**Kick-off: 250 mm FPV racing quadcopter**

Our dealers want a ready-to-fly racer for club pilots who steer by live picture. We plan 5,000 a year.

**Size and mass**
- 250 mm between diagonally opposite motors, the racing class.
- Within 330 × 330 × 160 mm with propellers turning.
- At most 600 g with battery.

**Flight**
- 10 minutes on a three-cell 11.1 V, 1,500 mAh pack.
- With a fresh pack and an action camera aboard, thrust at least 2.2 times weight.
- The camera weighs up to 80 g and measures 60 × 40 × 30 mm. It needs shielding from rotor vibration.
- Centre of mass within 5 mm of the rotors' centre, with and without that camera.
- Blades clear the airframe by 5 mm.

**Field use**
- Packs measure up to 90 × 36 × 23 mm, carry an XT60 plug and are changed without tools.
- Pilots land on rough grass in dry weather: 25 mm of clearance under everything but the landing gear.
- A hard landing is 5 g, all on one side.
- A nose-first crash at 10 m/s counts as 1,000 m/s². The pack must stay in place.
- An owner with hand tools and a soldering iron can replace one broken arm.
- Headlights for dusk, a rear light in two switchable colours to tell pilots apart, and an audible finder.

**Radio**
- Video at 5.8 GHz and 25 mW; control at 2.4 GHz. The pilot's handset is a separate product.

**Resources**
We have a general model-making shop with machining, moulding, casting, sheet and wire forming, printing, wood and composite cutting, and electronics assembly. Hobby-motor, radio, battery and fastener suppliers deliver from catalogue.

**Design reasoning**

## What the brief loads onto the frame

I assume 532 g with the pack, so 612 g or 6.0 N with the action camera.

- **Thrust:** 2.2 × 6.0 = 13.2 N, or 3.3 N per rotor. I size for 4 N.
- **Landing:** 5 × 6.0 = 30 N on one side: 17 N on the rear leg if the skid lands flat, all 30 N if one leg lands first.
- **Crash:** a 122 g pack at 1,000 m/s² pushes forward with 122 N.

## How large a propeller fits

With 250 mm on the diagonal, I set the motors 182 mm apart across and 171 mm along. The headlights sit at the nose's corners, close to the front blades.

| Choice | Option | Result |
|---|---|---|
| Propeller | 5 inch | reaches the lamp rims |
| | 4 inch | 63% of the thrust at equal speed (diameter to the fourth power): about 1.7 times weight, and still only 2.0 if the lighter load lets it turn 9% faster |
| | **4.5 inch, 114 mm** | 4 N each, 2.7 times weight; passes the rims by 5.3 mm |
| Arms | flat, cut in one with the floor, 19 × 4 mm | second moment 101 mm⁴; one break scraps the floor |
| | **deep separate mouldings** | about 600 mm⁴ at 28 mm from the motor; replaceable |
| Floor | plate with a wiring harness | 48 A through loose leads and joints |
| | **circuit board on a backing plate** | planes carry the current to each arm |

## An open box held apart by its arms

The floor is a 1.6 mm board on a 1.5 mm backing. The arm roots, 27 mm deep with 2 mm pads on top, space the roof 29 mm above it. Behind the nose plate no other posts are needed. Lift at one motor becomes a push and pull in the two decks of about 4 × 77 / 27 = 11 N.

Each arm has two walls about 2 mm thick. Flight stress is near 1 MPa. If the whole craft lands on one arm at 1,000 m/s², stress reaches about 170 MPa, above the roughly 110 MPa of moist glass-filled nylon. The arm may therefore break, and it is a separate piece. Its root is symmetrical, so one moulding fits all corners. At the floor its 4.4 mm spigots enter 4.5 mm holes in the board and take the shear off the screws; at the roof they only locate the pads, and the screws carry the shear.

## Motor and propeller

The propeller needs about 0.025 N m for 3 N at 20,000 rpm and 0.033 N m for 4 N. The bought 2204 motor gives 0.03 N m continuously and 0.04 N m at peak, so full thrust is for bursts. At 2,300 rpm/V it makes 4.15 mN m per ampere: 0.033 / 0.00415 = 8 A plus losses, inside a 12 A controller. Four controllers can draw 48 A; the pack gives 35 × 1.5 = 52 A.

Drive is direct, on two 683 ball bearings. Nuts are left-handed on clockwise rotors and right-handed on the others, so drag tightens both. Each controller lies under its arm, 28 to 54 mm from the motor axis, in the wash of the 57 mm blades.

## Holding the pack in a crash

The pack slides in nose down over the light bar's notch, between guides 36.5 mm apart. A strap holds its tail. A 2 mm cross wall with a foam bumper stops its nose, tabbed into floor and roof. At the notched section the wall sees 47 N × 8.2 mm / 10 mm³ = 39 MPa; phenolic laminate bears roughly 100 MPa.

## Nose, camera and antenna

An aluminium nose plate ties floor to roof and holds the lamps and the pilot's camera. Each lamp sits 21.2 mm from the centreline in a rim of 9 mm radius, 5.3 mm from the blades; 1.2 mm further out and 0.9 mm higher, in a rim of 9.2 mm, it would leave only 3.6 mm. The openings beside the lamps keep 2 mm of metal round the threads. The lamp tails are grooved for cooling and pass 1.3 mm under the roof.

The action camera rides on four hollow silicone dampers. At an estimated 1.4 N/mm each, 80 g swings at √(5,600 / 0.08) / 2π = 42 Hz, far below the 220 Hz of hover. On a 2 mm pad that clears the dampers' buttons, the camera's top reaches about 121 mm. The antenna's wires start at 131 mm, so the camera doesn't shade them. The pad and a strap to hold the camera must come in the box, with a short slack cord from camera to roof in case the dampers let go, lest it drop on someone; none is in the model yet.

## Landing on grass

Two skids stand 90 mm apart. At 17 N, a leg's bend sees 17 × 28 / 14.5 = 33 MPa, against about 40 MPa yield for moist nylon. At 30 N it sees 58 MPa, so the legs must grow from 3.2 to about 4.5 mm thick, with longer screws.

## Materials and processes

| Pieces | Material | Process and what it asks |
|---|---|---|
| Backing, roof, camera plate, clamp bar, 2 battery guides (1.5 mm); battery stop, 4 arm pads (2 mm) | phenolic laminate | routed; inside corners with room for the cutter |
| Insulating film | PET, 0.2 mm | laser; its webs are too fine for a steel-rule die |
| Main board, flight controller, light bar | FR4, 1.6 mm | etched, reflowed |
| 4 arms | PA6-GF30 | injection moulded; 1° draft, two slides for the faceted sides |
| 2 skids, 4 propellers | PA6 | injection moulded; trailing edges at least 0.5 mm |
| 4 dampers | silicone | compression moulded; wide neck to strip off the core |
| Antenna dish and dome | ASA | injection moulded, bonded at the seam |
| Nose plate | aluminium 6061-T6 | milled, edges tapped |
| 2 lamp bodies | aluminium 6061-T6 | turned in two chuckings |

Carbon plate is about seven times as stiff and five times as strong as phenolic. It also conducts, and would lie 0.2 mm from a board carrying 48 A. I take the insulator; the plates' weakness stays open. The film backs it up, since phenolic takes up moisture.

Motors, speed controllers, pack, radio units, the pilot's camera, LEDs, connectors and fasteners are bought.

## Leads

Three phase leads run inside each arm. Two supply leads and a signal lead are soldered to the board from below, through notches in the backing. The light bar has a soldered header, and sockets serve the other units; only the two lamps share a plug size. The XT60 socket stands beside the pack and leans aft, with most of its plug above the pack's top, where fingers reach it.

## Assembly and repair

Motors and controllers go on the arms first. Board, film and backing are stacked, then arms, skids, battery stop and nose are added. The loaded roof closes the box with ten screws; camera plate, antenna, pack and propellers follow.

To change an arm, the owner lifts the roof, takes off the skid on that side, which covers some of the floor screws, removes the arm's two floor screws and unsolders three leads. Moving the motor and controller to the new arm takes four screws, a new cable tie and three more solder joints.

## Check against the brief

The changes named below aren't in the model that follows yet, and hold up its release: a thriftier motor and propeller, arms set further aft, an upward tilt for the pilot's camera, thicker skid legs, a lead clip, and the action camera's pad, strap and cord.

| Target | Verdict |
|---|---|
| 250 mm diagonal | met: √(171.4² + 182²) = 250 mm |
| 330 × 330 × 160 mm | met: 285 × 296 × 143 mm |
| 600 g | met: 532 g |
| 2.2 times weight | met by calculation: 16 / 6.0 = 2.7 on a fresh pack; about 2.0 at 11.1 V; to be redone for the new motor and propeller |
| 10 minutes | missed by the sum, and to be tested: hover takes about 89 W (60 at the shafts, 20 lost in the motors, 9 for electronics and lights), so 16.65 Wh lasts 11 minutes if the pack is emptied and 9 if a fifth is left in it; less with the action camera or when racing. Hover must fall to 16.65 × 0.8 × 6 = 80 W, so a thriftier motor and propeller have to be found by test; failing that, will the buyer accept 9 minutes? |
| Camera shielded | to be tested; damper stiffness is an estimate |
| Centre of mass within 5 mm | missed without the camera: about 8 mm aft, so rear rotors carry 8 / 86 = 9% over the mean; about 1 mm with it. The arms must move aft on floor and roof until the 8 mm is 4, which puts it about 4 mm ahead with the camera; the main board has to be laid out anew and the light bar shortened |
| Blades clear by 5 mm | 5.3 mm at the lamp rims as drawn, not shown with tolerances: play at the spigots alone can swing a motor 0.5 mm. These have to be added up, and the lamps set further in if need be |
| Pack size, XT60, no tools | met: the bay is 90.7 × 36.5 × 26 mm up to the light bar's header, closed by a strap |
| 25 mm clearance | met: 32.6 mm under the arms' feet |
| 5 g landing | missed if one leg takes it all: 58 MPa against 40, so the legs must be thickened; 33 MPa if the skid lands flat; the backing plate round their nuts is to be tested |
| Pack held in a crash | met by calculation at the stop: 39 MPa of 100, about 55 with the largest pack; to be tested |
| Arm replaceable | met: 14 screws and three solder joints free it |
| Lights, finder | met: two headlights, a rear bar with a colour switch, a finder with two buzzers |
| 5.8 GHz at 25 mW, 2.4 GHz control | met by the bought units' ratings; radiated power to be tested |
| 5,000 a year | suits the moulds; machining time and cost have to be worked out |

Weak spots, all still open:
- The laminate plates will crack in crashes that carbon would survive. Glass-epoxy, which is stronger and also insulates, has to be tried.
- The pilot's camera is fixed level, so it looks at the ground in fast forward flight. It must tilt up, by an angle to be found in flight, so that the pilot sees people ahead; the lens opening may have to grow.
- There is no main fuse, as is usual on racers, since one that blew in flight would drop the craft; pulling the XT60 is the only hard disconnect. A short could start a fire, so a fuse that carries 48 A and blows only on a short must be found, or the buyer asked whether to go without. The flight controller has yet to be set, and tested, to stop the rotors when disarmed or out of radio contact, so nobody reaches past them for the plug.
- The transmitter's slack leads loop over the camera plate and need a clip on the roof to hold them aside when a camera is fitted.
- Motor cooling depends on the propellers' wash and needs measuring.

design.py (build123d, millimetres) builds the pieces and their assembly, and ends with product, the parts list, where each made piece names the folder of its shop programs. Its other words: bodies: what moves as one, the first standing still; joins: how the copies of a body hold; joints: a tree, each at 0 in the pose drawn; cables: drawn only; order: each copy with the way it comes from, and how far; show: about six seconds of the product at work; in_place: wound, tied or threaded where it sits; carries: the load of its use; yearly: how many are made in a year; spec: the ratings, loads, sizes and flows of such a product; turn: leaves its place by turning; drives: what moves each axis; tools: tool points with their payload; balances: it walks, flies, swims or balances. Part 1 of 2:

FILE: design.py
"""250 mm FPV racing quadcopter. The nose points to -x, the aircraft's left side is -y."""

import math

from build123d import *


# ---------------------------------------------------------------- rotors and decks
WHEELBASE = 250
MOTOR_Y = 91
MOTOR_X = math.sqrt((WHEELBASE / 2) ** 2 - MOTOR_Y**2)
ARM_ANGLE = 60
CORNERS = [(-1, -1), (-1, 1), (1, 1), (1, -1)]  # front left, front right, rear right, rear left
BLADE_ANGLES = [21, 30, 34, 14]
SIDES = (-1, 1)
DRAFT = math.tan(math.radians(1))

PLATE_T = 1.5
PAD_T = 2
FILM_T = 0.2  # insulates the main board from its backing
BOARD_T = 1.6
BELLY = 37.8
ARM_H = 27
FILM_Z = BELLY + PLATE_T
BOARD_Z = FILM_Z + FILM_T
DECK = BOARD_Z + BOARD_T
CEILING = DECK + ARM_H + PAD_T
ROOF = CEILING + PLATE_T
M2_CLEAR, M25_CLEAR, M3_CLEAR = 2.2, 2.7, 3.2
PRESS_NUT_D, PRESS_NUT_H, PRESS_NUT_HOLE = 5.6, 1.5, 4.2  # M2.5 broaching nut for laminates
CUTTER_R = 1.1  # least inside radius of routed and milled outlines

# ---------------------------------------------------------------- arm: x from the motor axis, z from the deck
WALL_IN, WALL_OUT, FACET = 7.6, 9.6, 0.9
SEAT_D, SEAT_LOW, SEAT_TOP, SEAT_HOLE = 26, 7.5, 10.5, 8.4
TOP_SCREW_X, LOW_SCREW_X, SCREW_Y = -76.8, -71.5, 6.6
BOSS_R, PILOT_D, PILOT_DEPTH = 2.7, 2.1, 8  # pilots for M2.5 thread-forming screws
SPIGOT_D, SPIGOT_H, SPIGOT_BORE, SPIGOT_HOLE = 4.4, 1.4, 2.6, 4.5  # locate the arm in the main board and the pad on the arm
PAD_X, PAD_CORNER, EAR_X, EAR_W = (-80.2, -73), 3.9, -63.5, 10.5
ROOT_KNEE, FOOT_Z = (-78.4, 15), -8.5
ROOT_BACK = [(-74.2, 0), (-74.6, 10), ROOT_KNEE, (-78.2, ARM_H)]
ROOT_FRONT = [(-76.5, ARM_H), (-76.2, 15.7), (-72.4, 11), (-72.2, SEAT_LOW), (-72.4, 0)]
WALL_TOP = [(-72.8, ARM_H), (-72.6, 28), (-71.5, 28), (-69, 26), (-62, 24), (-54, 20.6), (-50, 20.3), (-47.5, 21),
            (-40, 19), (-28, 14.3), (-23.5, 14), (-15, 11.2), (-11, SEAT_TOP), (7, SEAT_TOP)]
WALL_LOW = [(7, SEAT_LOW), (3, FOOT_Z), (-1, FOOT_Z), (-5, -2.5), (-25, 1.2), (-37, 4.2), (-62, 4), (-65, 3.2), (-68.5, 0)]
CHEVRON = [(-74, 3), (-74.2, 11.2), (-55.5, 20.4), (-33, 3.8), (-43, 4.5), (-57, 10.5)]
CHEVRON_FACE = [(-73.6, 5.4), (-73.7, 9.4), (-56, 18), (-38, 4.9), (-42, 6), (-57, 13)]
FOOT_FACET = [(-30, 2.8), (-12, 9.4), (6.6, 9.4), (2.8, -8.2), (-0.8, -8.2), (-4.8, -2.2)]
FOOT_FACE = [(-25.5, 2.3), (-11, 7.3), (5.7, 7.3), (2.5, -7.8), (-0.6, -7.8), (-4.6, -1.8)]
RIBS, RIB_T = [(-45.5, 20.4), (-24.5, 14)], 1.5  # place and height
SHELF_X, SHELF_Z = (-53, -37), 6  # the speed controller lies against this shelf
ROOT_NOTCH_W, ROOT_NOTCH_Z = 7, 17.5
TIE_X, TIE_Z, TIE_HOLE, TIE_W, TIE_T = -48.5, 11, 3.4, 2.2, 0.8
ESC_X, ESC = -41, (26, 13, 7.5)
FEED_X, FEEDS = -66, [(3.2, 1.3), (0, 0.8), (-3.2, 1.3)]  # place and size of the main board's holes for plus, throttle and minus
IRON_X, IRON_W = -68.6, 11.2  # notch in the backing, through which they are soldered from below

# ---------------------------------------------------------------- bought motor: z from the seat
MOTOR_Z = DECK + SEAT_TOP
MOTOR_D = 26
MOUNT_ANGLE = 40  # standard motor cross, 19 x 16 mm, M3
MOUNT_HOLES = [(r * math.cos(math.radians(MOUNT_ANGLE + 90 * k)), r * math.sin(math.radians(MOUNT_ANGLE + 90 * k)))
               for k, r in enumerate((9.5, 8, 9.5, 8))]
BASE_FLOOR, BASE_H, BASE_RIM_R, BASE_HUB_R = 3, 5.1, 11.6, 5
NOTCH_W, NOTCH_H, NOTCH_R, NOTCH_CORNER = 7, 3.4, 7, 2
TUBE_D, TUBE_H, TUBE_BORE = 9, 12, 6  # bearing tube
SHAFT_D, BEARING_D, BEARING_W = 3, 7, 3  # ball bearing 683
STATOR_D, STATOR_H, STATOR_Z, TEETH, TOOTH_W = 22, 4, 6.2, 12, 1.6
MAGNETS, MAGNET_T, MAGNET_H, MAGNET_ARC, AIR_GAP = 14, 0.95, 5, 21, 0.2
RING_Z, RING_TOP, RING_BORE, RING_EDGE = 5.6, 12, 24.4, 0.4
MAGNET_TOP, CAP_RIM, CAP_TOP, CAP_HUB_Z, CAP_HUB_R, CAP_BORE = 10.7, 13.7, 16.5, 14, 4.8, 5.5
CAP_INSIDE = [(11.2, MAGNET_TOP), (11.2, 12.3), (4.2, CAP_HUB_Z)]
MAGNET_RIB = (0.9, 0.8, 1.5)  # the cap's ribs space the magnets
WINDOWS, WINDOW_Z, WINDOW = 5, 12.3, [(4.9, 1.6, 1), (14, 4.6)]
SHIM_T, CLIP_T, CLIP_GROOVE, CLIP_SLOT, SHAFT_TAIL = 0.3, 0.6, 2.3, 0.65, -2  # DIN 6799 2.3 over a shim
COLLAR_D, FLANGE_D, FLANGE_T = 4.2, 7, 0.8
STUD_D, STUD_PITCH, STUD_TOP, STUD_THREAD = 5, 0.8, 26.5, 6  # standard M5 propeller shaft
CHAMFER, STUD_LEAD = 0.3, 0.4

# ---------------------------------------------------------------- propeller (4.5 x 3 inch, the largest that clears the lamps) and nut
PROP_R, HUB_D, HUB_H, HUB_BORE = 57, 9.6, 5.5, 5.1
BLADE = [  # radius, width in plan, angle, thickness, height of the chord's middle
    (3, 5.6, 20, 2.4, 2.9), (9, 8.6, 23, 2.1, 2.9), (15, 11.6, 23, 1.8, 3), (21, 13, 21, 1.6, 3),
    (27, 13, 19, 1.5, 3.1), (33, 12.2, 17, 1.4, 3.2), (39, 11, 16, 1.3, 3.3), (45, 9.4, 15, 1.2, 3.4),
    (51, 7, 13, 1, 3.5), (PROP_R, 3, 12, 0.8, 3.6)]
AEROFOIL = [(0.04, 0.54), (0.16, 0.9), (0.36, 1), (0.64, 0.75), (1, 0)]  # share of the chord behind the nose, share of the thickness
CAMBER = 0.04
TRAIL_T = 0.5  # the least land that the mould fills
NUT_AF, NUT_HEX, NUT_H, NUT_THREAD, NUT_DRILL = 8, 2.2, 10, 5.2, 7.3  # its full thread runs 0.7 past the stud's end
NUT_DOME = [(3.95, NUT_HEX), (3.45, 5.8), (1.9, 9), (0, NUT_H)]

# ---------------------------------------------------------------- nose and lamps: z from the underside of the main board
NOSE_X, NOSE_T, NOSE_LIP, REBATE_W = -79, 5.5, 1.2, 28.4
NOSE_SCREW_X, NOSE_SCREW_Y = -81.1, 10
LAMP_Y, LAMP_Z, LAMP_RIM_R = 21.2, 25.3, 9  # the blades pass the rims by 5.3
NOSE_EDGE = [(14, 0, 1), (16.3, 11.5, 10), (22, 19), (19, 33.4), (7, 32.6, 8), (0, 34.8, 12)]
NOSE_WINDOW = [(8.2, 26.2, 1.1), (11.8, 26.2, 1.1), (12.6, 21.5, 6), (16.3, 17, 1.1), (10, 12.6, 1.1), (10.5, 20, 8)]
LENS_Z, LENS_HOLE = 17, (17, 19.6)
SMILE_R, SMILE_W, SMILE_ARC = 12.1, 2.4, 50
CAMERA_Y, CAMERA_Z, CAMERA_GAP, CAMERA_T = 11.5, 9.5, 12, 1.2
NOSE_TOP_HOLE, NOSE_LOW_HOLE, NOSE_BACK_HOLE = (5.2, 6), (4.3, 5.6), (3.4, 4.2)  # M2: thread and drill depth
LAMP_THREAD, LAMP_PITCH, LAMP_LEAD, LAMP_RELIEF = 14, 1, 0.7, (12.5, 1.6)
LAMP_D, LAMP_LIP, LAMP_FRONT, LAMP_MOUTH, LAMP_BACK, LAMP_END = 15.6, 1, 3.4, 11, -5.2, -24.5
LAMP_LENS_D, LED_D, LED_Z, LED_T = 9.5, 8.4, -3, 1.2
LAMP_WAY, LAMP_WELL, LED_LEAD_R = 4.5, (6.5, 1.6), 2.7  # the way passes the lead's plug; the well leads the wires to the notches of the LED's board
FIN_D, FIN_ROOT, FINS, FIN_PITCH, FIN_GAP, FIN_START = 8, 6.4, 14, 1.2, 0.6, -7.4

# ---------------------------------------------------------------- floor, roof and what they carry
FLOOR_W, ROOF_W, TAIL_X = 29, 22.5, 92
BATTERY, BATTERY_EDGE, BAY_W = (87, 34, 20), 3, 36.5  # the bay takes packs up to 90 x 36 x 23
STOP_X, STOP_W, STOP_TAB, STOP_PLAY = -6, 28, 10, 0.2  # cross wall ahead of the pack, tabbed into floor and roof
BUMPER = (2, 26, 18)  # foam on the wall
BATTERY_FRONT = STOP_X + PAD_T + BUMPER[0]
BATTERY_X = BATTERY_FRONT + BATTERY[0] / 2
BATTERY_PAD = (84, 28, 1)  # the strap presses the pack on it, clear of the skids' nuts
BATTERY_TILT = 4.2  # it goes in nose down, through the light bar's notch
STRAP_X, STRAP_W, STRAP_T, STRAP_SLOT = 72, 16, 1.4, 3
PIGTAIL_AT, PIGTAIL_BEND, PIGTAIL_HOLE = (70, 24.5), 15, 2.6  # two 14 AWG leads hold the XT60 above the pack, where fingers reach it
PLUG, PLUG_PITCH, PLUG_LEAN = (15.6, 8), 7.2, 26  # XT60: minus at the chamfered end
PLUG_LOW_H, PLUG_TOP_H, PLUG_SLEEVE, PLUG_SLEEVE_D, LEAD_D = 14, 7, 4, 5.4, 3.2
PILLAR_X, PILLAR_Y, PILLAR_H = (-18.5, 35), 25, 9
GUIDE_SLOTS, GUIDE_SLOT = (-1.5, 20.5), (14, 3.4)
FC_X, FC_SIZE, FC_HOLES, FC_LIFT, FC_STUD = -25, 36, 30.5, 6, 6  # standard 30.5 mm flight controller pattern
FC_SOCKET_Y = 14.8
BAR_L, BAR_LOW, BAR_TOP = 140, 1, 12
BAR_NOTCH_W, BAR_NOTCH_Z = 37, 7.5  # the pack passes through it
BLOCK, BLOCK_Y, BLOCK_OFFSET, BLOCK_Z = (6, 10, 6), 25.5, 2.4, 3.6  # two blocks carry the light bar
HEADER_X, HEADER_Z, HEADER_PITCH, HEADER_HOLE = 90, 5, 2.54, 1
CAMERA_PLATE_X, DAMPER_X, DAMPER_Y = -48.6, 16.6, 17
DAMPER_D, DAMPER_H, DAMPER_NECK, DAMPER_BORE = 8, 6, 5, 2.2
DAMPER_WALL, DAMPER_FOOT, DAMPER_MOUTH = 0.6, 6, 4.6  # a hollow bulb of 30 Shore A: 1.4 N/mm, so that an 80 g camera swings at about 42 Hz
CLAMP_X, CLAMP_Y, CLAMP_H, CLAMP = 10.3, 18.2, 9, (13, 46)
VTX_X, VTX_CAN_X, VTX_W, VTX_LIFT, VTX_BOARD_T = (-12.5, 35.3), 0.5, 28, 2, 1.2
DISPLAY, DISPLAY_AT = (8.4, 13, 1), (30.2, -5.5)
SLEEVE_X, SLEEVE_T = -5, 0.2
VTX_PAD = (38, 24, 2.5)  # foam, which the clamp bar squeezes by over a quarter
SMA_Y, SMA_Z, SMA_D, SMA_PITCH, SMA_AF = 5, VTX_LIFT + 3.6, 6.35, 25.4 / 36, 8  # RP-SMA, 1/4-36; the nut's corners clear the roof by 1
ANTENNA_X, STEM_D, CAP_Z = 52, 2.5, 119.5
SHELL_R, SHELL_SEAM, SHELL_TOP, SHELL_WALL, SHELL_LIP = 17.4, 12.3, 23.5, 1.4, 1.2
RECEIVER_X, RECEIVER, RECEIVER_PAD, AERIAL_SLEEVE = -23.5, (31, 24, 8.5), 3, 13
BIND_INSET, BIND_WAY = 2.5, 4  # the receiver's bind button, from its side and top
FINDER_X, FINDER, FINDER_PAD = -25, (22, 18, 4), 1  # the owner tapes it under the floor and lays its lead round the floor's edge
SOCKETS = {  # JST on the main board: series, x, y, turn, nets from pin 1 on; only the two lamps share a size of plug
    "controller": ("SH", -27.2, 25.4, 0, ["GND", "+5V", "M1", "M2", "M3", "M4", "PPM", "ALARM"]),
    "finder": ("SH", -37.2, 25.4, 0, ["GND", "VFIND", "ALARM", None]),
    "receiver": ("SH", -36.5, -25.4, 180, ["GND", "+5V", "PPM"]),
    "camera": ("GH", -58, 0, 90, ["GND", "VFILT", "CVBS"]),
    "left lamp": ("SH", -58.5, -11, 90, ["LAMP_A", "LAMP_M"]),
    "right lamp": ("SH", -58.5, 11, 90, ["LAMP_M", "LAMP_K"]),
    "video": ("GH", -3, -23.25, 90, ["GND", "VFILT", "CVBS", "GND", "VFILT"])}
JST = {"SH": (1, 2, 2.9, 5, 0.8), "GH": (1.25, 3.25, 4.25, 7.3, 1)}  # pitch, width beyond the pins, depth, height with the plug, thickest wire
VIDEO_MOUTH = (0, -4.6, 2.1)  # where the wires leave the side-entry plug

# ---------------------------------------------------------------- skids
RUNNER_D, RUNNER_Y, HEEL_X, TOE_X, TOE_R, TOE_ANGLE, TOE_TIP = 4.6, 45, 61.5, -70, 28, 38, 8
LEG_X, LEG_W, LEG_T, LEG_LEAN, LEG_RAKE, LEG_BEND, LEG_BLEND = (-54.6, 43.4), 10.4, 3.2, 35, 4.6, 8, 3.5
RUNNER_END = 1.8
TAB_END, TAB_SCREW_Y = 4.5, 9


# ================================================================ helpers
def polar(r, angle):
    return r * math.cos(math.radians(angle)), r * math.sin(math.radians(angle))


def rounded(corners):
    """A face through corners (x, y) or (x, y, radius)."""
    points, ends, edges = [Vector(*c[:2]) for c in corners], [], []
    for k, (c, p) in enumerate(zip(corners, points)):
        back, on = (points[k - 1] - p).normalized(), (points[(k + 1) % len(points)] - p).normalized()
        r, half = c[2] if len(c) > 2 else 0, math.acos(max(-1, min(1, back.dot(on)))) / 2
        crown = p + (back + on).normalized() * (r / math.sin(half) - r) if r else None
        ends.append((p + back * r / math.tan(half), crown, p + on * r / math.tan(half)))
    for k, (start, crown, end) in enumerate(ends):
        if (start - ends[k - 1][2]).length > 1e-6:
            edges.append(Edge.make_line(ends[k - 1][2], start))
        if crown is not None:
            edges.append(Edge.make_three_point_arc(start, crown, end))
    face = Face(Wire(edges))
    return face if face.normal_at().Z > 0 else -face


def about_x(half):
    """The corners on one side of the x axis, and their mirror images."""
    return half + [(c[0], -c[1], *c[2:]) for c in half[::-1] if c[1]]


def about_y(half):
    return half + [(-c[0], *c[1:]) for c in half[::-1] if c[0]]


def section(corners):
    """The half section (radius, z) of a round piece, ready to revolve about z."""
    return Plane.XZ * rounded(corners)


def at_y(y, corners):
    return Plane.XZ.offset(-y) * rounded(corners)


def arm_place(corner, z=DECK):
    dx, dy = polar(1, ARM_ANGLE)
    return Location((corner[0] * MOTOR_X, corner[1] * MOTOR_Y, z), (0, 0, math.degrees(math.atan2(corner[1] * dy, corner[0] * dx))))


def on_arm(corner, x, y, z=0):
    return tuple((arm_place(corner) * Pos(x, y, z)).position)


def ear(end, x, y, r=0):
    """A plate corner over the front (-1) or rear (1) right arm; y > 0 is the side toward the waist."""
    return (*on_arm((end, 1), x, y * end)[:2], r)


def tapped(d, pitch, thread, drill):
    """A blind tapped hole, down from z = 0, with the point of a 140 degree drill."""
    core = (d - pitch) / 2
    return Solid.revolve(section([(0, 0), (d / 2, 0), (d / 2, -thread), (core, -thread), (core, -drill),
                                  (0, -drill - core * math.tan(math.radians(20)))]), 360, Axis.Z)


UP = (Align.CENTER, Align.CENTER, Align.MIN)
DOWN = (Align.CENTER, Align.CENTER, Align.MAX)
FLIP = Rot(180, 0, 0)
TOP_SCREWS = [on_arm(c, TOP_SCREW_X, s * SCREW_Y)[:2] for c in CORNERS for s in SIDES]
LOW_SCREWS = [on_arm(c, LOW_SCREW_X, s * SCREW_Y)[:2] for c in CORNERS for s in SIDES]
NOSE_SCREWS = [(NOSE_SCREW_X, s * NOSE_SCREW_Y) for s in SIDES]
SKID_SCREWS = [(x + LEG_RAKE, s * TAB_SCREW_Y) for s in SIDES for x in LEG_X]
PILLARS = [(x, s * PILLAR_Y) for x in PILLAR_X for s in SIDES]
FC_SCREWS = [(FC_X + i * FC_HOLES / 2, j * FC_HOLES / 2) for i, j in CORNERS]
DAMPERS = [(CAMERA_PLATE_X + i * DAMPER_X, j * DAMPER_Y) for i, j in CORNERS]
CLAMP_SCREWS = [(CLAMP_X, s * CLAMP_Y) for s in SIDES]
PIGTAIL_HOLES = [(PIGTAIL_AT[0] + s * PLUG_PITCH / 2, PIGTAIL_AT[1]) for s in SIDES]  # minus, plus
FEED_HOLES = [[(on_arm(c, FEED_X, y)[:2], d) for y, d in FEEDS] for c in CORNERS]
HEADER_PINS = [k * HEADER_PITCH for k in (-1, 0, 1)]
BLOCK_X = TAIL_X - BLOCK[0] / 2
BLOCK_SCREWS, BAR_SCREWS = [(BLOCK_X, s * (BLOCK_Y + BLOCK_OFFSET)) for s in SIDES], [(s * (BLOCK_Y - BLOCK_OFFSET), BLOCK_Z) for s in SIDES]
FLOOR_EDGE = [(NOSE_X + 0.2, 13.5, 1), (-70, 17.5, 10), ear(-1, -76, -EAR_W, 3), ear(-1, EAR_X, -EAR_W, 3), ear(-1, EAR_X, EAR_W, 3),
              (-38, FLOOR_W, 4), (38, FLOOR_W, 4), ear(1, EAR_X, EAR_W, 3), ear(1, EAR_X, -EAR_W, 3)]
TAIL_W = FLOOR_EDGE[-1][1]
NUT_WAY = PRESS_NUT_D + 0.6


# ================================================================ routed plates
def backing_outline():
    """Notched under the speed controllers' leads and the header, waisted for the strap, and open over the finder."""
    def notch(end):
        corners = [ear(end, x, s * IRON_W / 2, r) for x, s, r in ((EAR_X, -1, 1), (IRON_X, -1, 2), (IRON_X, 1, 2), (EAR_X, 1, 1))]
        return corners[::-end]

    waist, cross_x, header_y = BATTERY[1] / 2, STRAP_X + STRAP_W / 2 + 2.5, 2 * HEADER_PITCH
    nose = [(NOSE_X - NOSE_T, 13.5, 2), (NOSE_X + 1, 13.5, 3)]
    tail = [(61, waist, 3), (cross_x, waist, 2), (cross_x, TAIL_W, 2), (TAIL_X, TAIL_W, 2), (TAIL_X, header_y, 1), (HEADER_X - 2, header_y, 1.5)]
    edge = nose + FLOOR_EDGE[1:4] + notch(-1) + FLOOR_EDGE[4:8] + notch(1) + FLOOR_EDGE[8:] + tail
    with BuildSketch(mode=Mode.PRIVATE) as outline:
        add(rounded(about_x(edge)))
        with Locations((FINDER_X, 0)):
            RectangleRounded(FINDER[0] + 2, FINDER[1] + 2, 2, mode=Mode.SUBTRACT)
        for places, d in ((FC_SCREWS, 6.5), (PILLARS, 4.5), (LOW_SCREWS + BLOCK_SCREWS, M25_CLEAR), (NOSE_SCREWS, M2_CLEAR)):
            with Locations(*places):
                Circle(d / 2, mode=Mode.SUBTRACT)
    return outline.sketch


def make_backing_plate():
    """Stiffens the main board and carries nose and skids."""
    with BuildPart() as plate:
        with BuildSketch():
            add(backing_outline())
            with Locations((6, 0), (28, 0)):
                RectangleRounded(16, 22, 4, mode=Mode.SUBTRACT)
        extrude(amount=PLATE_T)
        with Locations(*SKID_SCREWS):
            Hole(PRESS_NUT_HOLE / 2)
    return plate.part


def make_insulating_film():
    with BuildPart() as film:
        extrude(backing_outline(), FILM_T)
        with Locations(*SKID_SCREWS):
            Hole(NUT_WAY / 2)
    return film.part


def stop_slot():
    """Takes a tab of the battery stop."""
    width = PAD_T + STOP_PLAY
    with BuildSketch(mode=Mode.PRIVATE) as slot:
        with Locations((STOP_X + PAD_T / 2, 0)):
            SlotOverall(STOP_TAB + width, width, rotation=90)
    return slot.sketch


def make_battery_stop():
    """x across the aircraft, y up from the deck; each tab has a lead-in, and a relief for the cutter at its root. Both sides are notched, so it goes in either way round."""
    tab, relief, top, long, lead_in = STOP_TAB / 2, 2 * CUTTER_R + 0.1, CEILING - DECK - 0.1, PLATE_T - 0.1, 0.5
    button_x, button_y, r = RECEIVER[1] / 2 - BIND_INSET, CEILING - DECK - RECEIVER_PAD - BIND_INSET, BIND_WAY / 2
    notch = [(STOP_W / 2, button_y - r, 1), (button_x - r, button_y - r, 1.5), (button_x - r, button_y + r, 1.5), (button_x + r, button_y + r, 0.5)]

    def tabbed(z, way):
        return [(tab - lead_in, z + way * long), (tab, z + way * (long - lead_in)), (tab, z - way * relief, CUTTER_R),
                (tab + relief, z - way * relief, CUTTER_R), (tab + relief, z)]

    with BuildPart() as stop:
        with BuildSketch():
            add(rounded(about_y(tabbed(0, -1) + [(STOP_W / 2, 0, 1), *notch, (tab + relief + 2, top, 1)] + tabbed(top, 1)[::-1])))
        extrude(amount=PAD_T)
    return stop.part


def make_top_plate():
    front = [(NOSE_X - NOSE_T + NOSE_LIP + 0.1, 12.5, 1), (NOSE_X + 0.2, 12.5, CUTTER_R), (NOSE_X + 0.2, ROOF_W, 1),
             (-58.3, ROOF_W, 4), ear(-1, PAD_X[1], EAR_W, 0.6), (-34, ROOF_W, 11)]
    rear = [(34, ROOF_W, 11), ear(1, PAD_X[1], EAR_W, 0.6), ear(1, PAD_X[1], -EAR_W - 1.5, 3), ear(1, PAD_X[0] - 1.8, -EAR_W - 1.5, 3), (50, 13, 3)]
    with BuildPart() as plate:
        with BuildSketch():
            add(rounded(about_x(front + rear)))
            with Locations((-63, 0)):
                RectangleRounded(11, 20, 2, mode=Mode.SUBTRACT)
            with Locations((-45, 0)):
                RectangleRounded(14, 18, 3, mode=Mode.SUBTRACT)
            with Locations((14, 0)):  # under the transmitter
                RectangleRounded(22, 12, 3, mode=Mode.SUBTRACT)
            with Locations(*[(-12.5, s * 16.6) for s in SIDES]):
                SlotOverall(20, 4.4, mode=Mode.SUBTRACT)
            with Locations(*[(41, s * 13.5) for s in SIDES]):
                Circle(4, mode=Mode.SUBTRACT)
            with Locations(*[(30.5, s * 15.5) for s in SIDES]):
                Circle(2.5, mode=Mode.SUBTRACT)
            with Locations(*DAMPERS):
                Circle(DAMPER_FOOT / 2, mode=Mode.SUBTRACT)
            add(stop_slot(), mode=Mode.SUBTRACT)
        extrude(amount=PLATE_T)
        with Locations(*TOP_SCREWS):
            Hole(M25_CLEAR / 2)
        with Locations(*CLAMP_SCREWS):
            Hole(PRESS_NUT_HOLE / 2)
        with Locations(*NOSE_SCREWS, *[on_arm(c, TOP_SCREW_X, 0)[:2] for c in CORNERS]):
            Hole(M2_CLEAR / 2)
    return plate.part


def make_arm_pad():
    with BuildPart() as pad:
        with BuildSketch():
            add(rounded(about_x([(PAD_X[0] - TOP_SCREW_X, EAR_W, PAD_CORNER), (PAD_X[1] - TOP_SCREW_X, EAR_W, 0.6)])))
        extrude(amount=PAD_T)
        with Locations(*[(0, s * SCREW_Y) for s in SIDES]):
            Hole(SPIGOT_HOLE / 2)
        Hole(M2_CLEAR / 2)
    return pad.part


def make_battery_guide():
    """Drawn for the right side, about the line of its pillars; turned over, it serves the left."""
    inner, front = BAY_W / 2 - PILLAR_Y, FC_SIZE / 2 + 1.4 - PILLAR_Y
    with BuildPart() as guide:
        with BuildSketch():
            add(rounded([(-23, front, 2), (-6, front, 2), (-3, inner, 2), (38, inner, 2), (38, 4.5, 3), (-23, 4.5, 3)]))
            with Locations(*[(x, -2.6) for x in GUIDE_SLOTS]):
                SlotOverall(*GUIDE_SLOT, mode=Mode.SUBTRACT)
        extrude(amount=PLATE_T)
        with Locations(*[(x, 0) for x in PILLAR_X]):
            Hole(M2_CLEAR / 2)
    return guide.part


def make_camera_plate():
    with BuildPart() as plate:
        with BuildSketch() as outline:
            add(rounded(about_y([(DAMPER_X + 1, -DAMPER_Y - 1.5), (DAMPER_X + 1.5, -13.5), (12, -5.5, 3), (12, 5.5, 3),
                                 (DAMPER_X + 1.5, 13.5), (DAMPER_X + 1, DAMPER_Y + 1.5)])))
            with GridLocations(2 * DAMPER_X, 2 * DAMPER_Y, 2, 2):
                Circle(4.4)
            fillet([v for v in outline.vertices() if abs(math.hypot(abs(v.X) - DAMPER_X, abs(v.Y) - DAMPER_Y) - 4.4) < 0.01
                    and abs(abs(v.Y) - DAMPER_Y) > 0.01], 1.5)
            with GridLocations(2 * DAMPER_X, 2 * DAMPER_Y, 2, 2):
                Circle(DAMPER_NECK / 2, mode=Mode.SUBTRACT)
            Circle(2.5, mode=Mode.SUBTRACT)
            with PolarLocations(0, 2):
                add(rounded([(0, 4, 1.1), (12, 14.5, 1.1), (-12, 14.5, 1.1)]), mode=Mode.SUBTRACT)
                add(rounded(about_x([(4.8, 2, 1.1), (8.4, 5.4, 1.1)])), mode=Mode.SUBTRACT)
        extrude(amount=PLATE_T)
    return plate.part


def make_clamp_bar():
    with BuildPart() as bar:
        with BuildSketch():
            RectangleRounded(*CLAMP, 5)
            with Locations(*[(0, s * 8.6) for s in SIDES]):
                SlotOverall(12, 5, rotation=90, mode=Mode.SUBTRACT)
        extrude(amount=PLATE_T)
        with Locations(*[(0, s * CLAMP_Y) for s in SIDES]):
            Hole(M25_CLEAR / 2)
    return bar.part


# ================================================================ circuit boards
def make_main_board():
    with BuildPart() as board:
        with BuildSketch():
            add(rounded(about_x(FLOOR_EDGE + [(TAIL_X, TAIL_W, 2)])))
            with Locations(*[(STRAP_X, s * (BATTERY[1] + BAY_W + 2 * STRAP_T) / 4) for s in SIDES]):
                SlotOverall(STRAP_W + STRAP_SLOT, STRAP_SLOT, mode=Mode.SUBTRACT)
            add(stop_slot(), mode=Mode.SUBTRACT)
        extrude(amount=BOARD_T)
        for places, d in ((LOW_SCREWS, SPIGOT_HOLE), (BLOCK_SCREWS, M25_CLEAR), (SKID_SCREWS, NUT_WAY), (FC_SCREWS, M3_CLEAR), (PILLARS, M2_CLEAR),
                          (PIGTAIL_HOLES, PIGTAIL_HOLE), ([(HEADER_X, y) for y in HEADER_PINS], HEADER_HOLE),
                          *[([place], d) for holes in FEED_HOLES for place, d in holes]):
            with Locations(*places):
                Hole(d / 2)
    return board.part


def make_flight_controller():
    with BuildPart() as board:
        with BuildSketch():
            RectangleRounded(FC_SIZE, FC_SIZE, 2.5)
        extrude(amount=BOARD_T)
        with GridLocations(FC_HOLES, FC_HOLES, 2, 2):
            Hole(M3_CLEAR / 2)
    return board.part


def make_light_bar():
    """x across the aircraft, y up from the deck; the lamps are on the top face, which looks aft."""
    with BuildPart() as board:
        with BuildSketch():
            add(rounded(about_y([(BAR_L / 2, BAR_LOW, 0.5), (BAR_L / 2, BAR_TOP, 0.5), (BAR_NOTCH_W / 2, BAR_TOP, 1), (BAR_NOTCH_W / 2, BAR_NOTCH_Z, 1)])))
        extrude(amount=BOARD_T)
        with Locations(*[(y, HEADER_Z) for y in HEADER_PINS]):
            Hole(HEADER_HOLE / 2)
        with Locations(*BAR_SCREWS):
            Hole(M25_CLEAR / 2)
    return board.part


# ================================================================ mouldings
def make_arm():
    """Two faceted walls, a root web with four spigoted bosses, two ribs and the motor seat; drafted up and down from the seat's underside."""
    inside = [(WALL_IN + DRAFT * abs(z - SEAT_LOW), z) for z in (FOOT_Z - 1, SEAT_LOW, ARM_H + 2)]
    above_knee = Solid.extrude(at_y(-WALL_OUT, [ROOT_BACK[1], ROOT_KNEE, (ROOT_KNEE[0] - 3, ROOT_KNEE[1]), (ROOT_KNEE[0] - 3, ARM_H),
                                                 (ROOT_FRONT[2][0], ARM_H), ROOT_FRONT[2]]), (0, 2 * WALL_OUT, 0))
    spigot = Solid.revolve(section([(0, 0), (SPIGOT_D / 2, 0), (SPIGOT_D / 2, SPIGOT_H - CHAMFER), (SPIGOT_D / 2 - CHAMFER, SPIGOT_H), (0, SPIGOT_H)]), 360, Axis.Z)
    pilot = Solid.revolve(section([(0, SPIGOT_H), (SPIGOT_BORE / 2, SPIGOT_H), (SPIGOT_BORE / 2, 0), (PILOT_D / 2, -CHAMFER),
                                   (PILOT_D / 2 - 0.07, -PILOT_DEPTH), (0, -PILOT_DEPTH)]), 360, Axis.Z)
    with BuildPart() as arm:
        extrude(at_y(-WALL_OUT, ROOT_BACK + WALL_TOP + WALL_LOW), 2 * WALL_OUT, dir=(0, 1, 0))
        extrude(Plane.YZ * rounded(about_y(inside)), 90, both=True, mode=Mode.SUBTRACT)
        extrude(at_y(-WALL_OUT, ROOT_BACK + ROOT_FRONT), 2 * WALL_OUT, dir=(0, 1, 0))
        for s in SIDES:
            loft([at_y(s * WALL_OUT, CHEVRON), at_y(s * (WALL_OUT + FACET), CHEVRON_FACE)], ruled=True)
            face = [(x, s * (WALL_OUT + 0.2 + (FACET - 0.2) * (z - FOOT_Z) / (SEAT_LOW - FOOT_Z)), z) for x, z in FOOT_FACE]
            loft([at_y(s * WALL_OUT, FOOT_FACET), Face(Wire.make_polygon(face))], ruled=True)
        for x, top in RIBS:
            thin = RIB_T / 2 - DRAFT / 2 * (top - SEAT_LOW)
            extrude(at_y(-8.5, [(x - RIB_T / 2, SEAT_LOW), (x + RIB_T / 2, SEAT_LOW), (x + thin, top), (x - thin, top)]), 17, dir=(0, 1, 0))
        extrude(at_y(-8.5, [(SHELF_X[0] + 0.1, SHELF_Z), (SHELF_X[1] - 0.1, SHELF_Z), (SHELF_X[1], SEAT_LOW), (SHELF_X[0], SEAT_LOW)]), 17, dir=(0, 1, 0))
        with Locations((0, 0, SEAT_LOW)):
            Cone(SEAT_D / 2, SEAT_D / 2 - 0.1, SEAT_TOP - SEAT_LOW, align=UP)
        for s in SIDES:
            add(Pos(TOP_SCREW_X, s * SCREW_Y, 11) * Solid.make_cone(BOSS_R + 0.2, BOSS_R, ARM_H - 11) & above_knee)
            with Locations((LOW_SCREW_X, s * SCREW_Y)):
                add(Solid.revolve(section([(0, 0), (BOSS_R - 0.1, 0), (BOSS_R + 0.05, SEAT_LOW), (BOSS_R - 0.1, 9.6), (0, 9.6)]), 360, Axis.Z))
        notch = about_y([(0, ROOT_NOTCH_Z - 1.5, 1.6), (ROOT_NOTCH_W / 2 - 0.8, ROOT_NOTCH_Z + 3.5, 10), (ROOT_NOTCH_W / 2 + 0.1, ARM_H + 1)])
        extrude(Plane.YZ.offset(TOP_SCREW_X) * rounded(notch), 3, both=True, mode=Mode.SUBTRACT)
        with Locations(*[Pos(TOP_SCREW_X, s * SCREW_Y, ARM_H) for s in SIDES], *[Pos(LOW_SCREW_X, s * SCREW_Y, 0) * FLIP for s in SIDES]):
            add(spigot)
            add(pilot, mode=Mode.SUBTRACT)
        with Locations((0, 0, SEAT_LOW)):
            Cone(SEAT_HOLE / 2, SEAT_HOLE / 2 + 0.05, SEAT_TOP - SEAT_LOW, align=UP, mode=Mode.SUBTRACT)
            with Locations(*MOUNT_HOLES):
                Cone(M3_CLEAR / 2, M3_CLEAR / 2 + 0.05, SEAT_TOP - SEAT_LOW, align=UP, mode=Mode.SUBTRACT)
                Cone(3.12, 2.95, SEAT_LOW - FOOT_Z, align=DOWN, mode=Mode.SUBTRACT)  # room for the screw heads
        with Locations((TIE_X, 0, TIE_Z)):
            Cylinder(TIE_HOLE / 2, 2 * SEAT_D, rotation=(90, 0, 0), mode=Mode.SUBTRACT)
    return arm.part


def leg_line():
    """The middle line of the right skid's legs in (y, z): foot, start and end of the bend, end of the tab."""
    foot, top, lean = Vector(RUNNER_Y, RUNNER_D / 2), BELLY - LEG_T / 2, math.radians(LEG_LEAN)
    knee, turn = Vector(foot.X - (top - foot.Y) * math.tan(lean), top), LEG_BEND * math.tan(math.pi / 4 - lean / 2)
    return foot, knee + (foot - knee).normalized() * turn, knee - Vector(turn, 0), Vector(TAB_END, top)


def runner_line():
    """The middle line of the runner in (x, z): heel, start and end of the toe's bend, tip."""
    z, (along, up) = RUNNER_D / 2, polar(1, TOE_ANGLE)
    bent = Vector(TOE_X - TOE_R * up, z + TOE_R * (1 - along))
    return Vector(HEEL_X, z), Vector(TOE_X, z), bent, bent + Vector(-along, up) * TOE_TIP


def skid_moulding():
    """The right skid before its tabs are drilled: a round runner, and two blade legs that bend into tabs."""
    foot, bend, level, end = leg_line()
    heel, toe, bent, tip = (Vector(p.X, RUNNER_Y, p.Y) for p in runner_line())
    rise = Vector(0, *tuple((bend - foot).normalized())[:2])
    with BuildPart() as skid:
        path = Wire([Edge.make_line(heel, toe), Edge.make_tangent_arc(toe, (-1, 0, 0), bent), Edge.make_line(bent, tip)])
        sweep(Face(Wire.make_circle(RUNNER_D / 2, Plane(heel, x_dir=rise, z_dir=(-1, 0, 0)))), path)
        fillet([e for e in skid.edges().filter_by(GeomType.CIRCLE) if e.is_closed and min((e.arc_center - p).length for p in (heel, tip)) < 0.01], RUNNER_END)
        for x in LEG_X:
            low, high = Vector(x, foot.X, foot.Y), Vector(x + LEG_RAKE, bend.X, bend.Y)
            blade = [Plane(p, x_dir=(1, 0, 0), z_dir=rise) * rounded(about_y([(w / 2 - 1.5, -LEG_T / 2, 2), (w / 2, -0.5, 0.6), (w / 2, 0.5, 0.6), (w / 2 - 1.5, LEG_T / 2, 2)]))
                     for p, w in ((low, LEG_W), (high, LEG_W))]
            loft(blade, ruled=True)
            revolve(blade[1], Axis((0, level.X, level.Y - LEG_BEND), (1, 0, 0)), 90 - LEG_LEAN)
            extrude(blade[1].rotate(Axis((0, level.X, level.Y - LEG_BEND), (1, 0, 0)), 90 - LEG_LEAN), level.X - end.X, dir=(0, -1, 0))
            r, w, slope = RUNNER_D / 2 - 0.5, LEG_W / 2 - 0.7, LEG_RAKE / (bend - foot).length
            web = [(-w - 6, 0), (w + 6, 0), (w + 6, r), (w + slope * r, r, LEG_BLEND + 1), (w + slope * 9, 9), (-w + slope * 9, 9), (-w + slope * r, r, LEG_BLEND + 1), (-w - 6, r)]
            extrude(Plane(low, x_dir=(1, 0, 0), z_dir=Vector(1, 0, 0).cross(rise)) * rounded(web), 1.1, both=True)
    return skid.part


def make_right_skid():
    with BuildPart() as skid:
        add(skid_moulding())
        with Locations(*[(x, y, BELLY) for x, y in SKID_SCREWS if y > 0]):
            Cylinder(M25_CLEAR / 2, LEG_T, align=DOWN, mode=Mode.SUBTRACT)
    return skid.part


def make_left_skid():
    with BuildPart() as skid:
        add(make_right_skid())
        mirror(about=Plane.XZ, mode=Mode.REPLACE)
    return skid.part


def camber_line(row):
    """Trailing edge, crown and leading edge of one station of the anticlockwise blade."""
    r, width, angle, _, z = row
    rise = width / 2 * math.tan(math.radians(angle))
    return Vector(r, -width / 2, z - rise), Vector(r, 0.1 * width, z + 0.2 * rise + CAMBER * width), Vector(r, width / 2, z + rise)


def blade_section(row):
    """An aerofoil on the camber line: one curve from the thin trailing edge round the nose and back."""
    trail, crown, lead = camber_line(row)
    camber = Edge.make_three_point_arc(lead, crown, trail)
    back, face = ([camber @ along + Vector(0, 0, side * max(share * row[3], TRAIL_T) / 2) for along, share in AEROFOIL] for side in (1, -1))
    points = face[::-1] + [lead] + back
    return Face(Wire([Edge.make_spline(points, parameters=list(range(len(points)))), Edge.make_line(back[-1], face[-1])]))


def make_anticlockwise_propeller():
    with BuildPart() as propeller:
        blade = loft([blade_section(row) for row in BLADE])
        add(blade.rotate(Axis.Z, 180))
        revolve(section([(0, 0), (HUB_D / 2 - 0.3, 0), (HUB_D / 2, 1.6), (HUB_D / 2, 4.2), (HUB_D / 2 - 0.3, HUB_H), (0, HUB_H)]), Axis.Z)
        Hole(HUB_BORE / 2)
    return propeller.part


def make_clockwise_propeller():
    with BuildPart() as propeller:
        add(make_anticlockwise_propeller())
        mirror(about=Plane.XZ, mode=Mode.REPLACE)
    return propeller.part


def make_damper():
    """z = 0 is the top of the lower plate."""
    bore, mouth, neck, foot, body = DAMPER_BORE / 2, DAMPER_MOUTH / 2, DAMPER_NECK / 2, DAMPER_FOOT / 2, DAMPER_D / 2
    top, low, rim, room = DAMPER_H + PLATE_T, -PLATE_T - 0.8, foot + 0.2, body - DAMPER_WALL
    outside = [(mouth, low), (foot + 0.6, low, 0.4), (foot + 0.6, -PLATE_T), (foot, -PLATE_T), (foot, 0), (rim, 0), (body, 0.9, 2), (body, DAMPER_H - 0.9, 2),
               (rim, DAMPER_H), (neck, DAMPER_H), (neck, top), (3.8, top, 0.4), (3.8, top + 2, 1.2), (bore, top + 2)]
    inside = [(bore, DAMPER_H - DAMPER_WALL), (room - 0.5, DAMPER_H - DAMPER_WALL), (room, DAMPER_H - 1.15, 1.4), (room, 1.15, 1.4), (mouth, 0.05)]
    with BuildPart() as damper:
        revolve(section(outside + inside), Axis.Z)
    return damper.part


def make_antenna_dish():
    """The lower shell, from the neck up to the seam."""
    r, lip, bore = SHELL_R, SHELL_R - SHELL_WALL, STEM_D / 2 + 0.1
    with BuildPart() as dish:
        revolve(section([(bore, 0), (3.4, 0), (3.7, 7.6, 3), (r - 0.1, 9.4, 1.6), (r, SHELL_SEAM), (lip - 0.1, SHELL_SEAM), (lip - 0.15, SHELL_SEAM + SHELL_LIP),
                         (lip - 1.05, SHELL_SEAM + SHELL_LIP), (lip - 1.15, 10.6, 0.5), (2.2, 8.9, 2), (bore + 0.05, 4)]), Axis.Z)
    return dish.part


def make_antenna_dome():
    """The upper shell; z = 0 is the seam."""
    with BuildPart() as dome:
        for wall, mode in ((0, Mode.ADD), (SHELL_WALL, Mode.SUBTRACT)):
            with BuildSketch(Plane.XZ) as half:
                with BuildLine():
                    r, top = SHELL_R - wall, SHELL_TOP - SHELL_SEAM - wall
                    Polyline((0, top), (0, 0), (r, 0), (r - 0.1, 2.6 - wall / 3))
                    TangentArc((0, top), (r - 0.1, 2.6 - wall / 3), tangent=(1, 0))
                make_face()
                fillet(half.vertices().sort_by(Axis.X)[-2], 3 - wall)
            revolve(axis=Axis.Z, mode=mode)
    return dome.part


# ================================================================ machined pieces
def nose_outline():
    with BuildSketch(mode=Mode.PRIVATE) as outline:
        add(rounded(about_y(NOSE_EDGE)))
        with Locations(*[(s * LAMP_Y, LAMP_Z) for s in SIDES]):
            Circle(LAMP_RIM_R)
        fillet([v for v in outline.vertices() if abs(math.hypot(abs(v.X) - LAMP_Y, v.Y - LAMP_Z) - LAMP_RIM_R) < 0.01 and abs(v.Y - LAMP_Z) > 0.01], 2.5)
    return outline.sketch


def nose_windows():
    with BuildSketch(mode=Mode.PRIVATE) as windows:
        with Locations((0, LENS_Z)):
            SlotOverall(LENS_HOLE[1], LENS_HOLE[0], rotation=90)
        for s in SIDES:
            add(rounded([(s * y, z, r) for y, z, r in NOSE_WINDOW]))
        low = Plane((0, LENS_Z - (LENS_HOLE[1] - LENS_HOLE[0]) / 2, 0))
        SlotArc(Edge.make_circle(SMILE_R, low, 270 - SMILE_ARC / 2, 270 + SMILE_ARC / 2), SMILE_W)
    return windows.sketch


def nose_rebate():
    """The top plate's tongue lies in it."""
    return rounded(about_y([(REBATE_W / 2, CEILING - BOARD_Z, 1.6), (REBATE_W / 2, CEILING - BOARD_Z + 8, 1.6)]))


def make_nose_plate():
    """x across the aircraft, y up; z = 0 is the back, and the front lies toward -z."""
    with BuildPart() as nose:
        extrude(nose_outline(), NOSE_T, dir=(0, 0, -1))
        extrude(nose_windows(), NOSE_T, dir=(0, 0, -1), mode=Mode.SUBTRACT)
        extrude(nose_rebate(), NOSE_T - NOSE_LIP, dir=(0, 0, -1), mode=Mode.SUBTRACT)
        for s in SIDES:
            with Locations((s * LAMP_Y, LAMP_Z)):
                Hole(LAMP_THREAD / 2)
            with Locations((s * CAMERA_Y, CAMERA_Z)):
                add(tapped(2, 0.4, *NOSE_BACK_HOLE), mode=Mode.SUBTRACT)
            for y, turn, depths in ((CEILING - BOARD_Z, -90, NOSE_TOP_HOLE), (0, 90, NOSE_LOW_HOLE)):
                with Locations(Location((s * NOSE_SCREW_Y, y, NOSE_SCREW_X - NOSE_X), (turn, 0, 0))):
                    add(tapped(2, 0.4, *depths), mode=Mode.SUBTRACT)
    return nose.part

def make_lamp_body():
    """z = 0 bears on the front of the nose plate."""
    thread, neck, fin, way = LAMP_THREAD / 2, LAMP_RELIEF[0] / 2, FIN_D / 2, LAMP_WAY / 2
    well, floor = LAMP_WELL[0] / 2, LED_Z - LAMP_WELL[1]
    with BuildPart() as lamp:
        revolve(section([(way, LAMP_END), (fin - CHAMFER, LAMP_END), (fin, LAMP_END + CHAMFER), (fin, LAMP_BACK), (thread - LAMP_LEAD, LAMP_BACK), (thread, LAMP_BACK + LAMP_LEAD),
                         (thread, -LAMP_RELIEF[1]), (neck, -LAMP_RELIEF[1]), (neck, 0), (LAMP_D / 2, 0), (LAMP_D / 2, LAMP_LIP), (LAMP_MOUTH / 2, LAMP_FRONT),
                         (LAMP_LENS_D / 2, LAMP_FRONT), (LAMP_LENS_D / 2, 0), (LED_D / 2, 0), (LED_D / 2, LED_Z),
                         (well, LED_Z), (well, floor), (way, floor - (well - way) * math.tan(math.radians(20)))]), Axis.Z)
        for k in range(FINS):
            z = FIN_START - k * FIN_PITCH
            revolve(section([(FIN_ROOT / 2, z), (FIN_D, z), (FIN_D, z + FIN_GAP), (FIN_ROOT / 2, z + FIN_GAP)]), Axis.Z, mode=Mode.SUBTRACT)
    return lamp.part


# ================================================================ bought motor and its nut
def make_motor_base():
    r, seat, tube, bore, c = MOTOR_D / 2, BEARING_D / 2, TUBE_D / 2, TUBE_BORE / 2, RING_EDGE
    with BuildPart() as base:
        revolve(section([(seat, 0), (r - c, 0), (r, c), (r, BASE_H - c), (r - c, BASE_H), (BASE_RIM_R, BASE_H), (BASE_RIM_R, BASE_FLOOR), (BASE_HUB_R, BASE_FLOOR),
                         (BASE_HUB_R, STATOR_Z), (tube, STATOR_Z), (tube, TUBE_H), (seat, TUBE_H),
                         (seat, TUBE_H - BEARING_W), (bore, TUBE_H - BEARING_W), (bore, BEARING_W), (seat, BEARING_W)]), Axis.Z)
        with BuildSketch():
            with PolarLocations(0, 4):
                add(rounded(about_x([(NOTCH_R, NOTCH_W / 2, NOTCH_CORNER), (r + 1, NOTCH_W / 2)])))
        extrude(amount=NOTCH_H, mode=Mode.SUBTRACT)
        with Locations(*MOUNT_HOLES):
            Cylinder(1.5, BASE_FLOOR, align=UP, mode=Mode.SUBTRACT)
    return base.part


def make_bell_cap():
    """Five spokes on a rim; the windows between them break through its edge."""
    r, spigot, bore = MOTOR_D / 2, RING_BORE / 2, CAP_BORE / 2
    with BuildPart() as cap:
        revolve(section([*CAP_INSIDE, (bore, CAP_HUB_Z), (bore, CAP_TOP), (CAP_HUB_R, CAP_TOP), (r - 0.2, CAP_RIM), (r, RING_TOP),
                         (spigot, RING_TOP), (spigot, MAGNET_TOP)]), Axis.Z)
        with BuildSketch(Plane.XY.offset(WINDOW_Z)):
            with PolarLocations(0, WINDOWS):
                add(rounded(about_x(WINDOW)))
        extrude(amount=CAP_TOP, mode=Mode.SUBTRACT)
        with Locations((0, 0, MAGNET_TOP)):
            with PolarLocations(STATOR_D / 2 + AIR_GAP + MAGNET_T / 2, MAGNETS, (MAGNET_ARC + 360 / MAGNETS) / 2):
                Box(*MAGNET_RIB, align=DOWN)
    return cap.part


def make_flux_ring():
    r, bore = MOTOR_D / 2, RING_BORE / 2
    with BuildPart() as ring:
        revolve(section([(bore, RING_Z), (r - RING_EDGE, RING_Z), (r, RING_Z + RING_EDGE), (r, RING_TOP), (bore, RING_TOP)]), Axis.Z)
    return ring.part


def make_shaft():
    """Threaded M5 right hand for the anticlockwise rotors, left hand for the clockwise ones."""
    r, groove, seat, stud, c = SHAFT_D / 2, CLIP_GROOVE / 2, CAP_BORE / 2, STUD_D / 2, CHAMFER
    low, under = -SHIM_T - CLIP_SLOT, CAP_HUB_Z - FLANGE_T
    with BuildPart() as shaft:
        revolve(section([(0, SHAFT_TAIL), (r - c, SHAFT_TAIL), (r, SHAFT_TAIL + c), (r, low), (groove, low), (groove, -SHIM_T), (r, -SHIM_T), (r, TUBE_H),
                         (COLLAR_D / 2, TUBE_H), (COLLAR_D / 2, under), (FLANGE_D / 2, under), (FLANGE_D / 2, CAP_HUB_Z), (seat, CAP_HUB_Z),
                         (seat, CAP_TOP - c), (stud, CAP_TOP), (stud, STUD_TOP - STUD_LEAD), (stud - STUD_LEAD, STUD_TOP), (0, STUD_TOP)]), Axis.Z)
    return shaft.part


def make_propeller_nut():
    crown = [Edge.make_three_point_arc(*NUT_DOME[:3]), Edge.make_tangent_arc(NUT_DOME[3], (1, 0, 0), NUT_DOME[2])]
    with BuildPart() as nut:
        with BuildSketch():
            RegularPolygon(NUT_AF / 2, 6, major_radius=False)
        extrude(amount=NUT_HEX)
        axis = Wire.make_polygon([NUT_DOME[3], (0, NUT_HEX), NUT_DOME[0]], close=False)
        revolve(Plane.XZ * Face(Wire(crown + axis.edges())), Axis.Z)
        with Locations(FLIP):
            add(tapped(STUD_D, STUD_PITCH, NUT_THREAD, NUT_DRILL), mode=Mode.SUBTRACT)
    return nut.part


def make_stator_core():
    r = STATOR_D / 2
    with BuildPart() as core:
        with BuildSketch(Plane.XY.offset(STATOR_Z)):
            Circle(r)
            Circle(r - 0.8, mode=Mode.SUBTRACT)
            with PolarLocations(r, TEETH, 180 / TEETH):
                Rectangle(3, 1.4, mode=Mode.SUBTRACT)
            with PolarLocations(r - 3.2, TEETH):
                Rectangle(5.6, TOOTH_W)
            Circle(5.7)
            Circle(TUBE_D / 2 + 0.02, mode=Mode.SUBTRACT)
        extrude(amount=STATOR_H)
    return core.part


def make_stator_winding():
    """Twelve coils, and the ring of links under them."""
    middle = STATOR_Z + STATOR_H / 2
    turns = [Plane.YZ.offset(x) * Pos(0, middle) * rounded(about_y([(w / 2, -3.2, 1.2), (w / 2, 3.2, 1.2)])) for x, w in ((6.1, 3), (9.8, 4.6))]
    coil = Solid.make_loft([t.outer_wire() for t in turns], ruled=True) - Solid.make_box(STATOR_D, TOOTH_W, STATOR_H, Plane((0, -TOOTH_W / 2, STATOR_Z)))
    with BuildPart() as winding:
        revolve(section([(5.4, 4.4), (7, 4.4), (7, 5.4), (5.4, 5.4)]), Axis.Z)
        with PolarLocations(0, TEETH):
            add(coil)
    return winding.part


def make_magnet():
    r = STATOR_D / 2 + AIR_GAP
    with BuildPart() as magnet:
        revolve(section([(r, MAGNET_TOP - MAGNET_H), (r + MAGNET_T, MAGNET_TOP - MAGNET_H), (r + MAGNET_T, MAGNET_TOP), (r, MAGNET_TOP)]), Axis.Z, MAGNET_ARC)
    return magnet.part


def make_ring(bore, outside, height):
    with BuildPart() as ring:
        Cylinder(outside / 2, height, align=UP)
        Hole(bore / 2)
    return ring.part


def make_bearing_outer_ring():
    r, w = BEARING_D / 2, BEARING_W
    with BuildPart() as ring:
        revolve(section([(2.85, 0), (r, 0, 0.15), (r, w, 0.15), (2.85, w), (2.85, w - 0.3), (2.25, w - 0.3), (2.25, 0.3), (2.85, 0.3)]), Axis.Z)
    return ring.part


def make_circlip():
    with BuildPart() as clip:
        add(make_ring(CLIP_GROOVE, 6, CLIP_T))
        extrude(rounded(about_x([(0, 0.97), (1, 0.97), (3.2, 1.6)])), CLIP_T, mode=Mode.SUBTRACT)
    return clip.part


def make_lead_sleeve():
    with BuildPart() as sleeve:
        with BuildSketch(Plane.YZ):
            SlotOverall(5.8, 2.8)
            SlotOverall(4.6, 1.6, mode=Mode.SUBTRACT)
        extrude(amount=-5.5)
    return sleeve.part


# ================================================================ bought fasteners
SCREW_HEADS = {  # diameter, height, key or cross
    ("cap", 2): (3.8, 2, 1.5), ("cap", 2.5): (4.5, 2.5, 2), ("pan", 2): (4, 1.6, 2.1), ("button", 2.5): (4.7, 1.4, 1.5), ("button", 3): (5.7, 1.65, 2)}


def make_screw(kind, d, length):
    head, high, key = SCREW_HEADS[kind, d]
    crown = [(head / 2, high, 0.25)] if kind == "cap" else [(head / 2, 0.3), (head * 0.33, high, head / 3)]
    with BuildPart() as screw:
        revolve(section([(0, -length), (d * 0.38, -length), (d / 2, d * 0.12 - length), (d / 2, 0), (head / 2, 0), *crown, (0, high)]), Axis.Z)
        with BuildSketch(Plane.XY.offset(high)):
            if kind == "pan":
                with PolarLocations(0, 2, angular_range=180):
                    Rectangle(key, key / 4)
            else:
                RegularPolygon(key / 2, 6, major_radius=False)
        extrude(amount=-0.55 * high, mode=Mode.SUBTRACT)
    return screw.part


def make_hexagon(d, flats, height, stud=0):
    """A spacer; with a stud below, it is tapped from the top only."""
    with BuildPart() as spacer:
        with BuildSketch():
            RegularPolygon(flats / 2, 6, major_radius=False)
        extrude(amount=height)
        with Locations((0, 0, height)):
            Cylinder(d / 2, 5 if stud else height, align=DOWN, mode=Mode.SUBTRACT)
        if stud:
            Cylinder(d / 2, stud, align=DOWN)
    return spacer.part


def make_press_nut():
    """z = 0 bears on the plate, and the knurled shank cuts itself into the hole."""
    shank, end = PRESS_NUT_HOLE / 2 + 0.04, 0.05 - PLATE_T
    with BuildPart() as nut:
        revolve(section([(1.25, end), (shank, end), (shank, 0), (PRESS_NUT_D / 2, 0), (PRESS_NUT_D / 2, PRESS_NUT_H), (1.25, PRESS_NUT_H)]), Axis.Z)
    return nut.part


def make_mounting_block():
    """Tapped M2.5 through, once upright and once along x."""
    with BuildPart() as block:
        Box(*BLOCK, align=UP)
        with Locations((0, -BLOCK_OFFSET), Location((0, BLOCK_OFFSET, BLOCK_Z), (0, 90, 0))):
            Cylinder(1.25, 2 * BLOCK[2], mode=Mode.SUBTRACT)
    return block.part


def make_cable_tie():
    """Through both walls of the arm and round the speed controller."""
    top, side, under = TIE_Z - math.sqrt(TIE_HOLE**2 - TIE_W**2) / 2, WALL_OUT + FACET, SHELF_Z - ESC[2]
    with BuildPart() as tie:
        for t, mode in ((TIE_T, Mode.ADD), (0, Mode.SUBTRACT)):
            extrude(Plane.YZ * rounded(about_y([(side + t, top + t, t), (side + t, 3.8 - t, t), (ESC[1] / 2 + t, 3.8 - t), (ESC[1] / 2 + t, under - t, 1.5 + t)])), TIE_W / 2, both=True, mode=mode)
        with Locations((0, side - 2, under - 0.9)):
            Box(3.6, 3.6, 3)
            Box(TIE_W, TIE_T, 4, align=DOWN)
    return tie.part


def make_strap():
    """Round battery and floor, with its buckle and the flap that is pressed back on top."""
    w, top, low, t = BATTERY[1] / 2, BATTERY[2] + BATTERY_PAD[2], BELLY - DECK, STRAP_T
    with BuildPart() as strap:
        extrude(Plane.YZ * rounded([(-w - t, low - t, t), (w + t, low - t, t), (w + t, top + 2, 3), (8, top + 8.5, 3), (3, top + 8.5, 4), (-7, top + 5, 8), (-w - t, top + 3.4, 4)]),
                STRAP_W / 2, both=True)
        extrude(Plane.YZ * rounded(about_y([(w, low), (w, top, BATTERY_EDGE)])), STRAP_W / 2, both=True, mode=Mode.SUBTRACT)
        extrude(Plane.YZ * rounded([(-14.5, top + t), (15, top + t), (7.5, top + 6.6, 2), (3, top + 6.6, 2), (-14.5, top + t + 1.2)]), STRAP_W / 2, both=True, mode=Mode.SUBTRACT)
        with Locations((0, 8, top + t + 1.2)):
            add(make_block(STRAP_W + 5, 9, 2.6, 1).moved(Pos(0, 0, -1.3)))
    return strap.part


# ================================================================ bought electrics
def make_block(length, width, height, r=0.0):
    with BuildPart() as block:
        Box(length, width, height, align=UP)
        if r:
            fillet(block.edges(), r)
    return block.part


def make_socket(name):
    """Top-entry socket with its keyed plug pushed in."""
    series, *_, nets = SOCKETS[name]
    (pitch, more, depth, height, _), pins = JST[series], len(nets)
    with BuildPart() as socket:
        Box(pins * pitch + more, depth, 4.2, align=UP)
        Box(pins * pitch + more / 2, depth - 0.9, height, align=UP)
        with Locations((0, depth / 2, 0.8)):
            with GridLocations(pitch, 0, pins, 1):
                Box(0.4, 0.6, 2, align=UP, mode=Mode.SUBTRACT)
    return socket.part


def make_video_socket():
    """Side-entry socket with its latched plug pushed in from -y."""
    series, *_, nets = SOCKETS["video"]
    pitch, more, depth, *_ = JST[series]
    with BuildPart() as socket:
        with Locations((0, -0.4)):
            Box(len(nets) * pitch + more, depth - 0.2, depth, align=UP)
        with Locations((0, VIDEO_MOUTH[1] / 2, VIDEO_MOUTH[2])):
            Box(len(nets) * pitch + more / 2, -VIDEO_MOUTH[1], 2.6)
            Box(2.5, -VIDEO_MOUTH[1], depth - VIDEO_MOUTH[2], align=UP)
    return socket.part


def plug_outline(less=0.0):
    """The chamfered end, minus, lies toward -x."""
    x, y = PLUG[0] / 2 - less, PLUG[1] / 2 - less
    return rounded(about_x([(-x, y - 2.5), (2.5 - x, y), (x, y, 0.5)]))
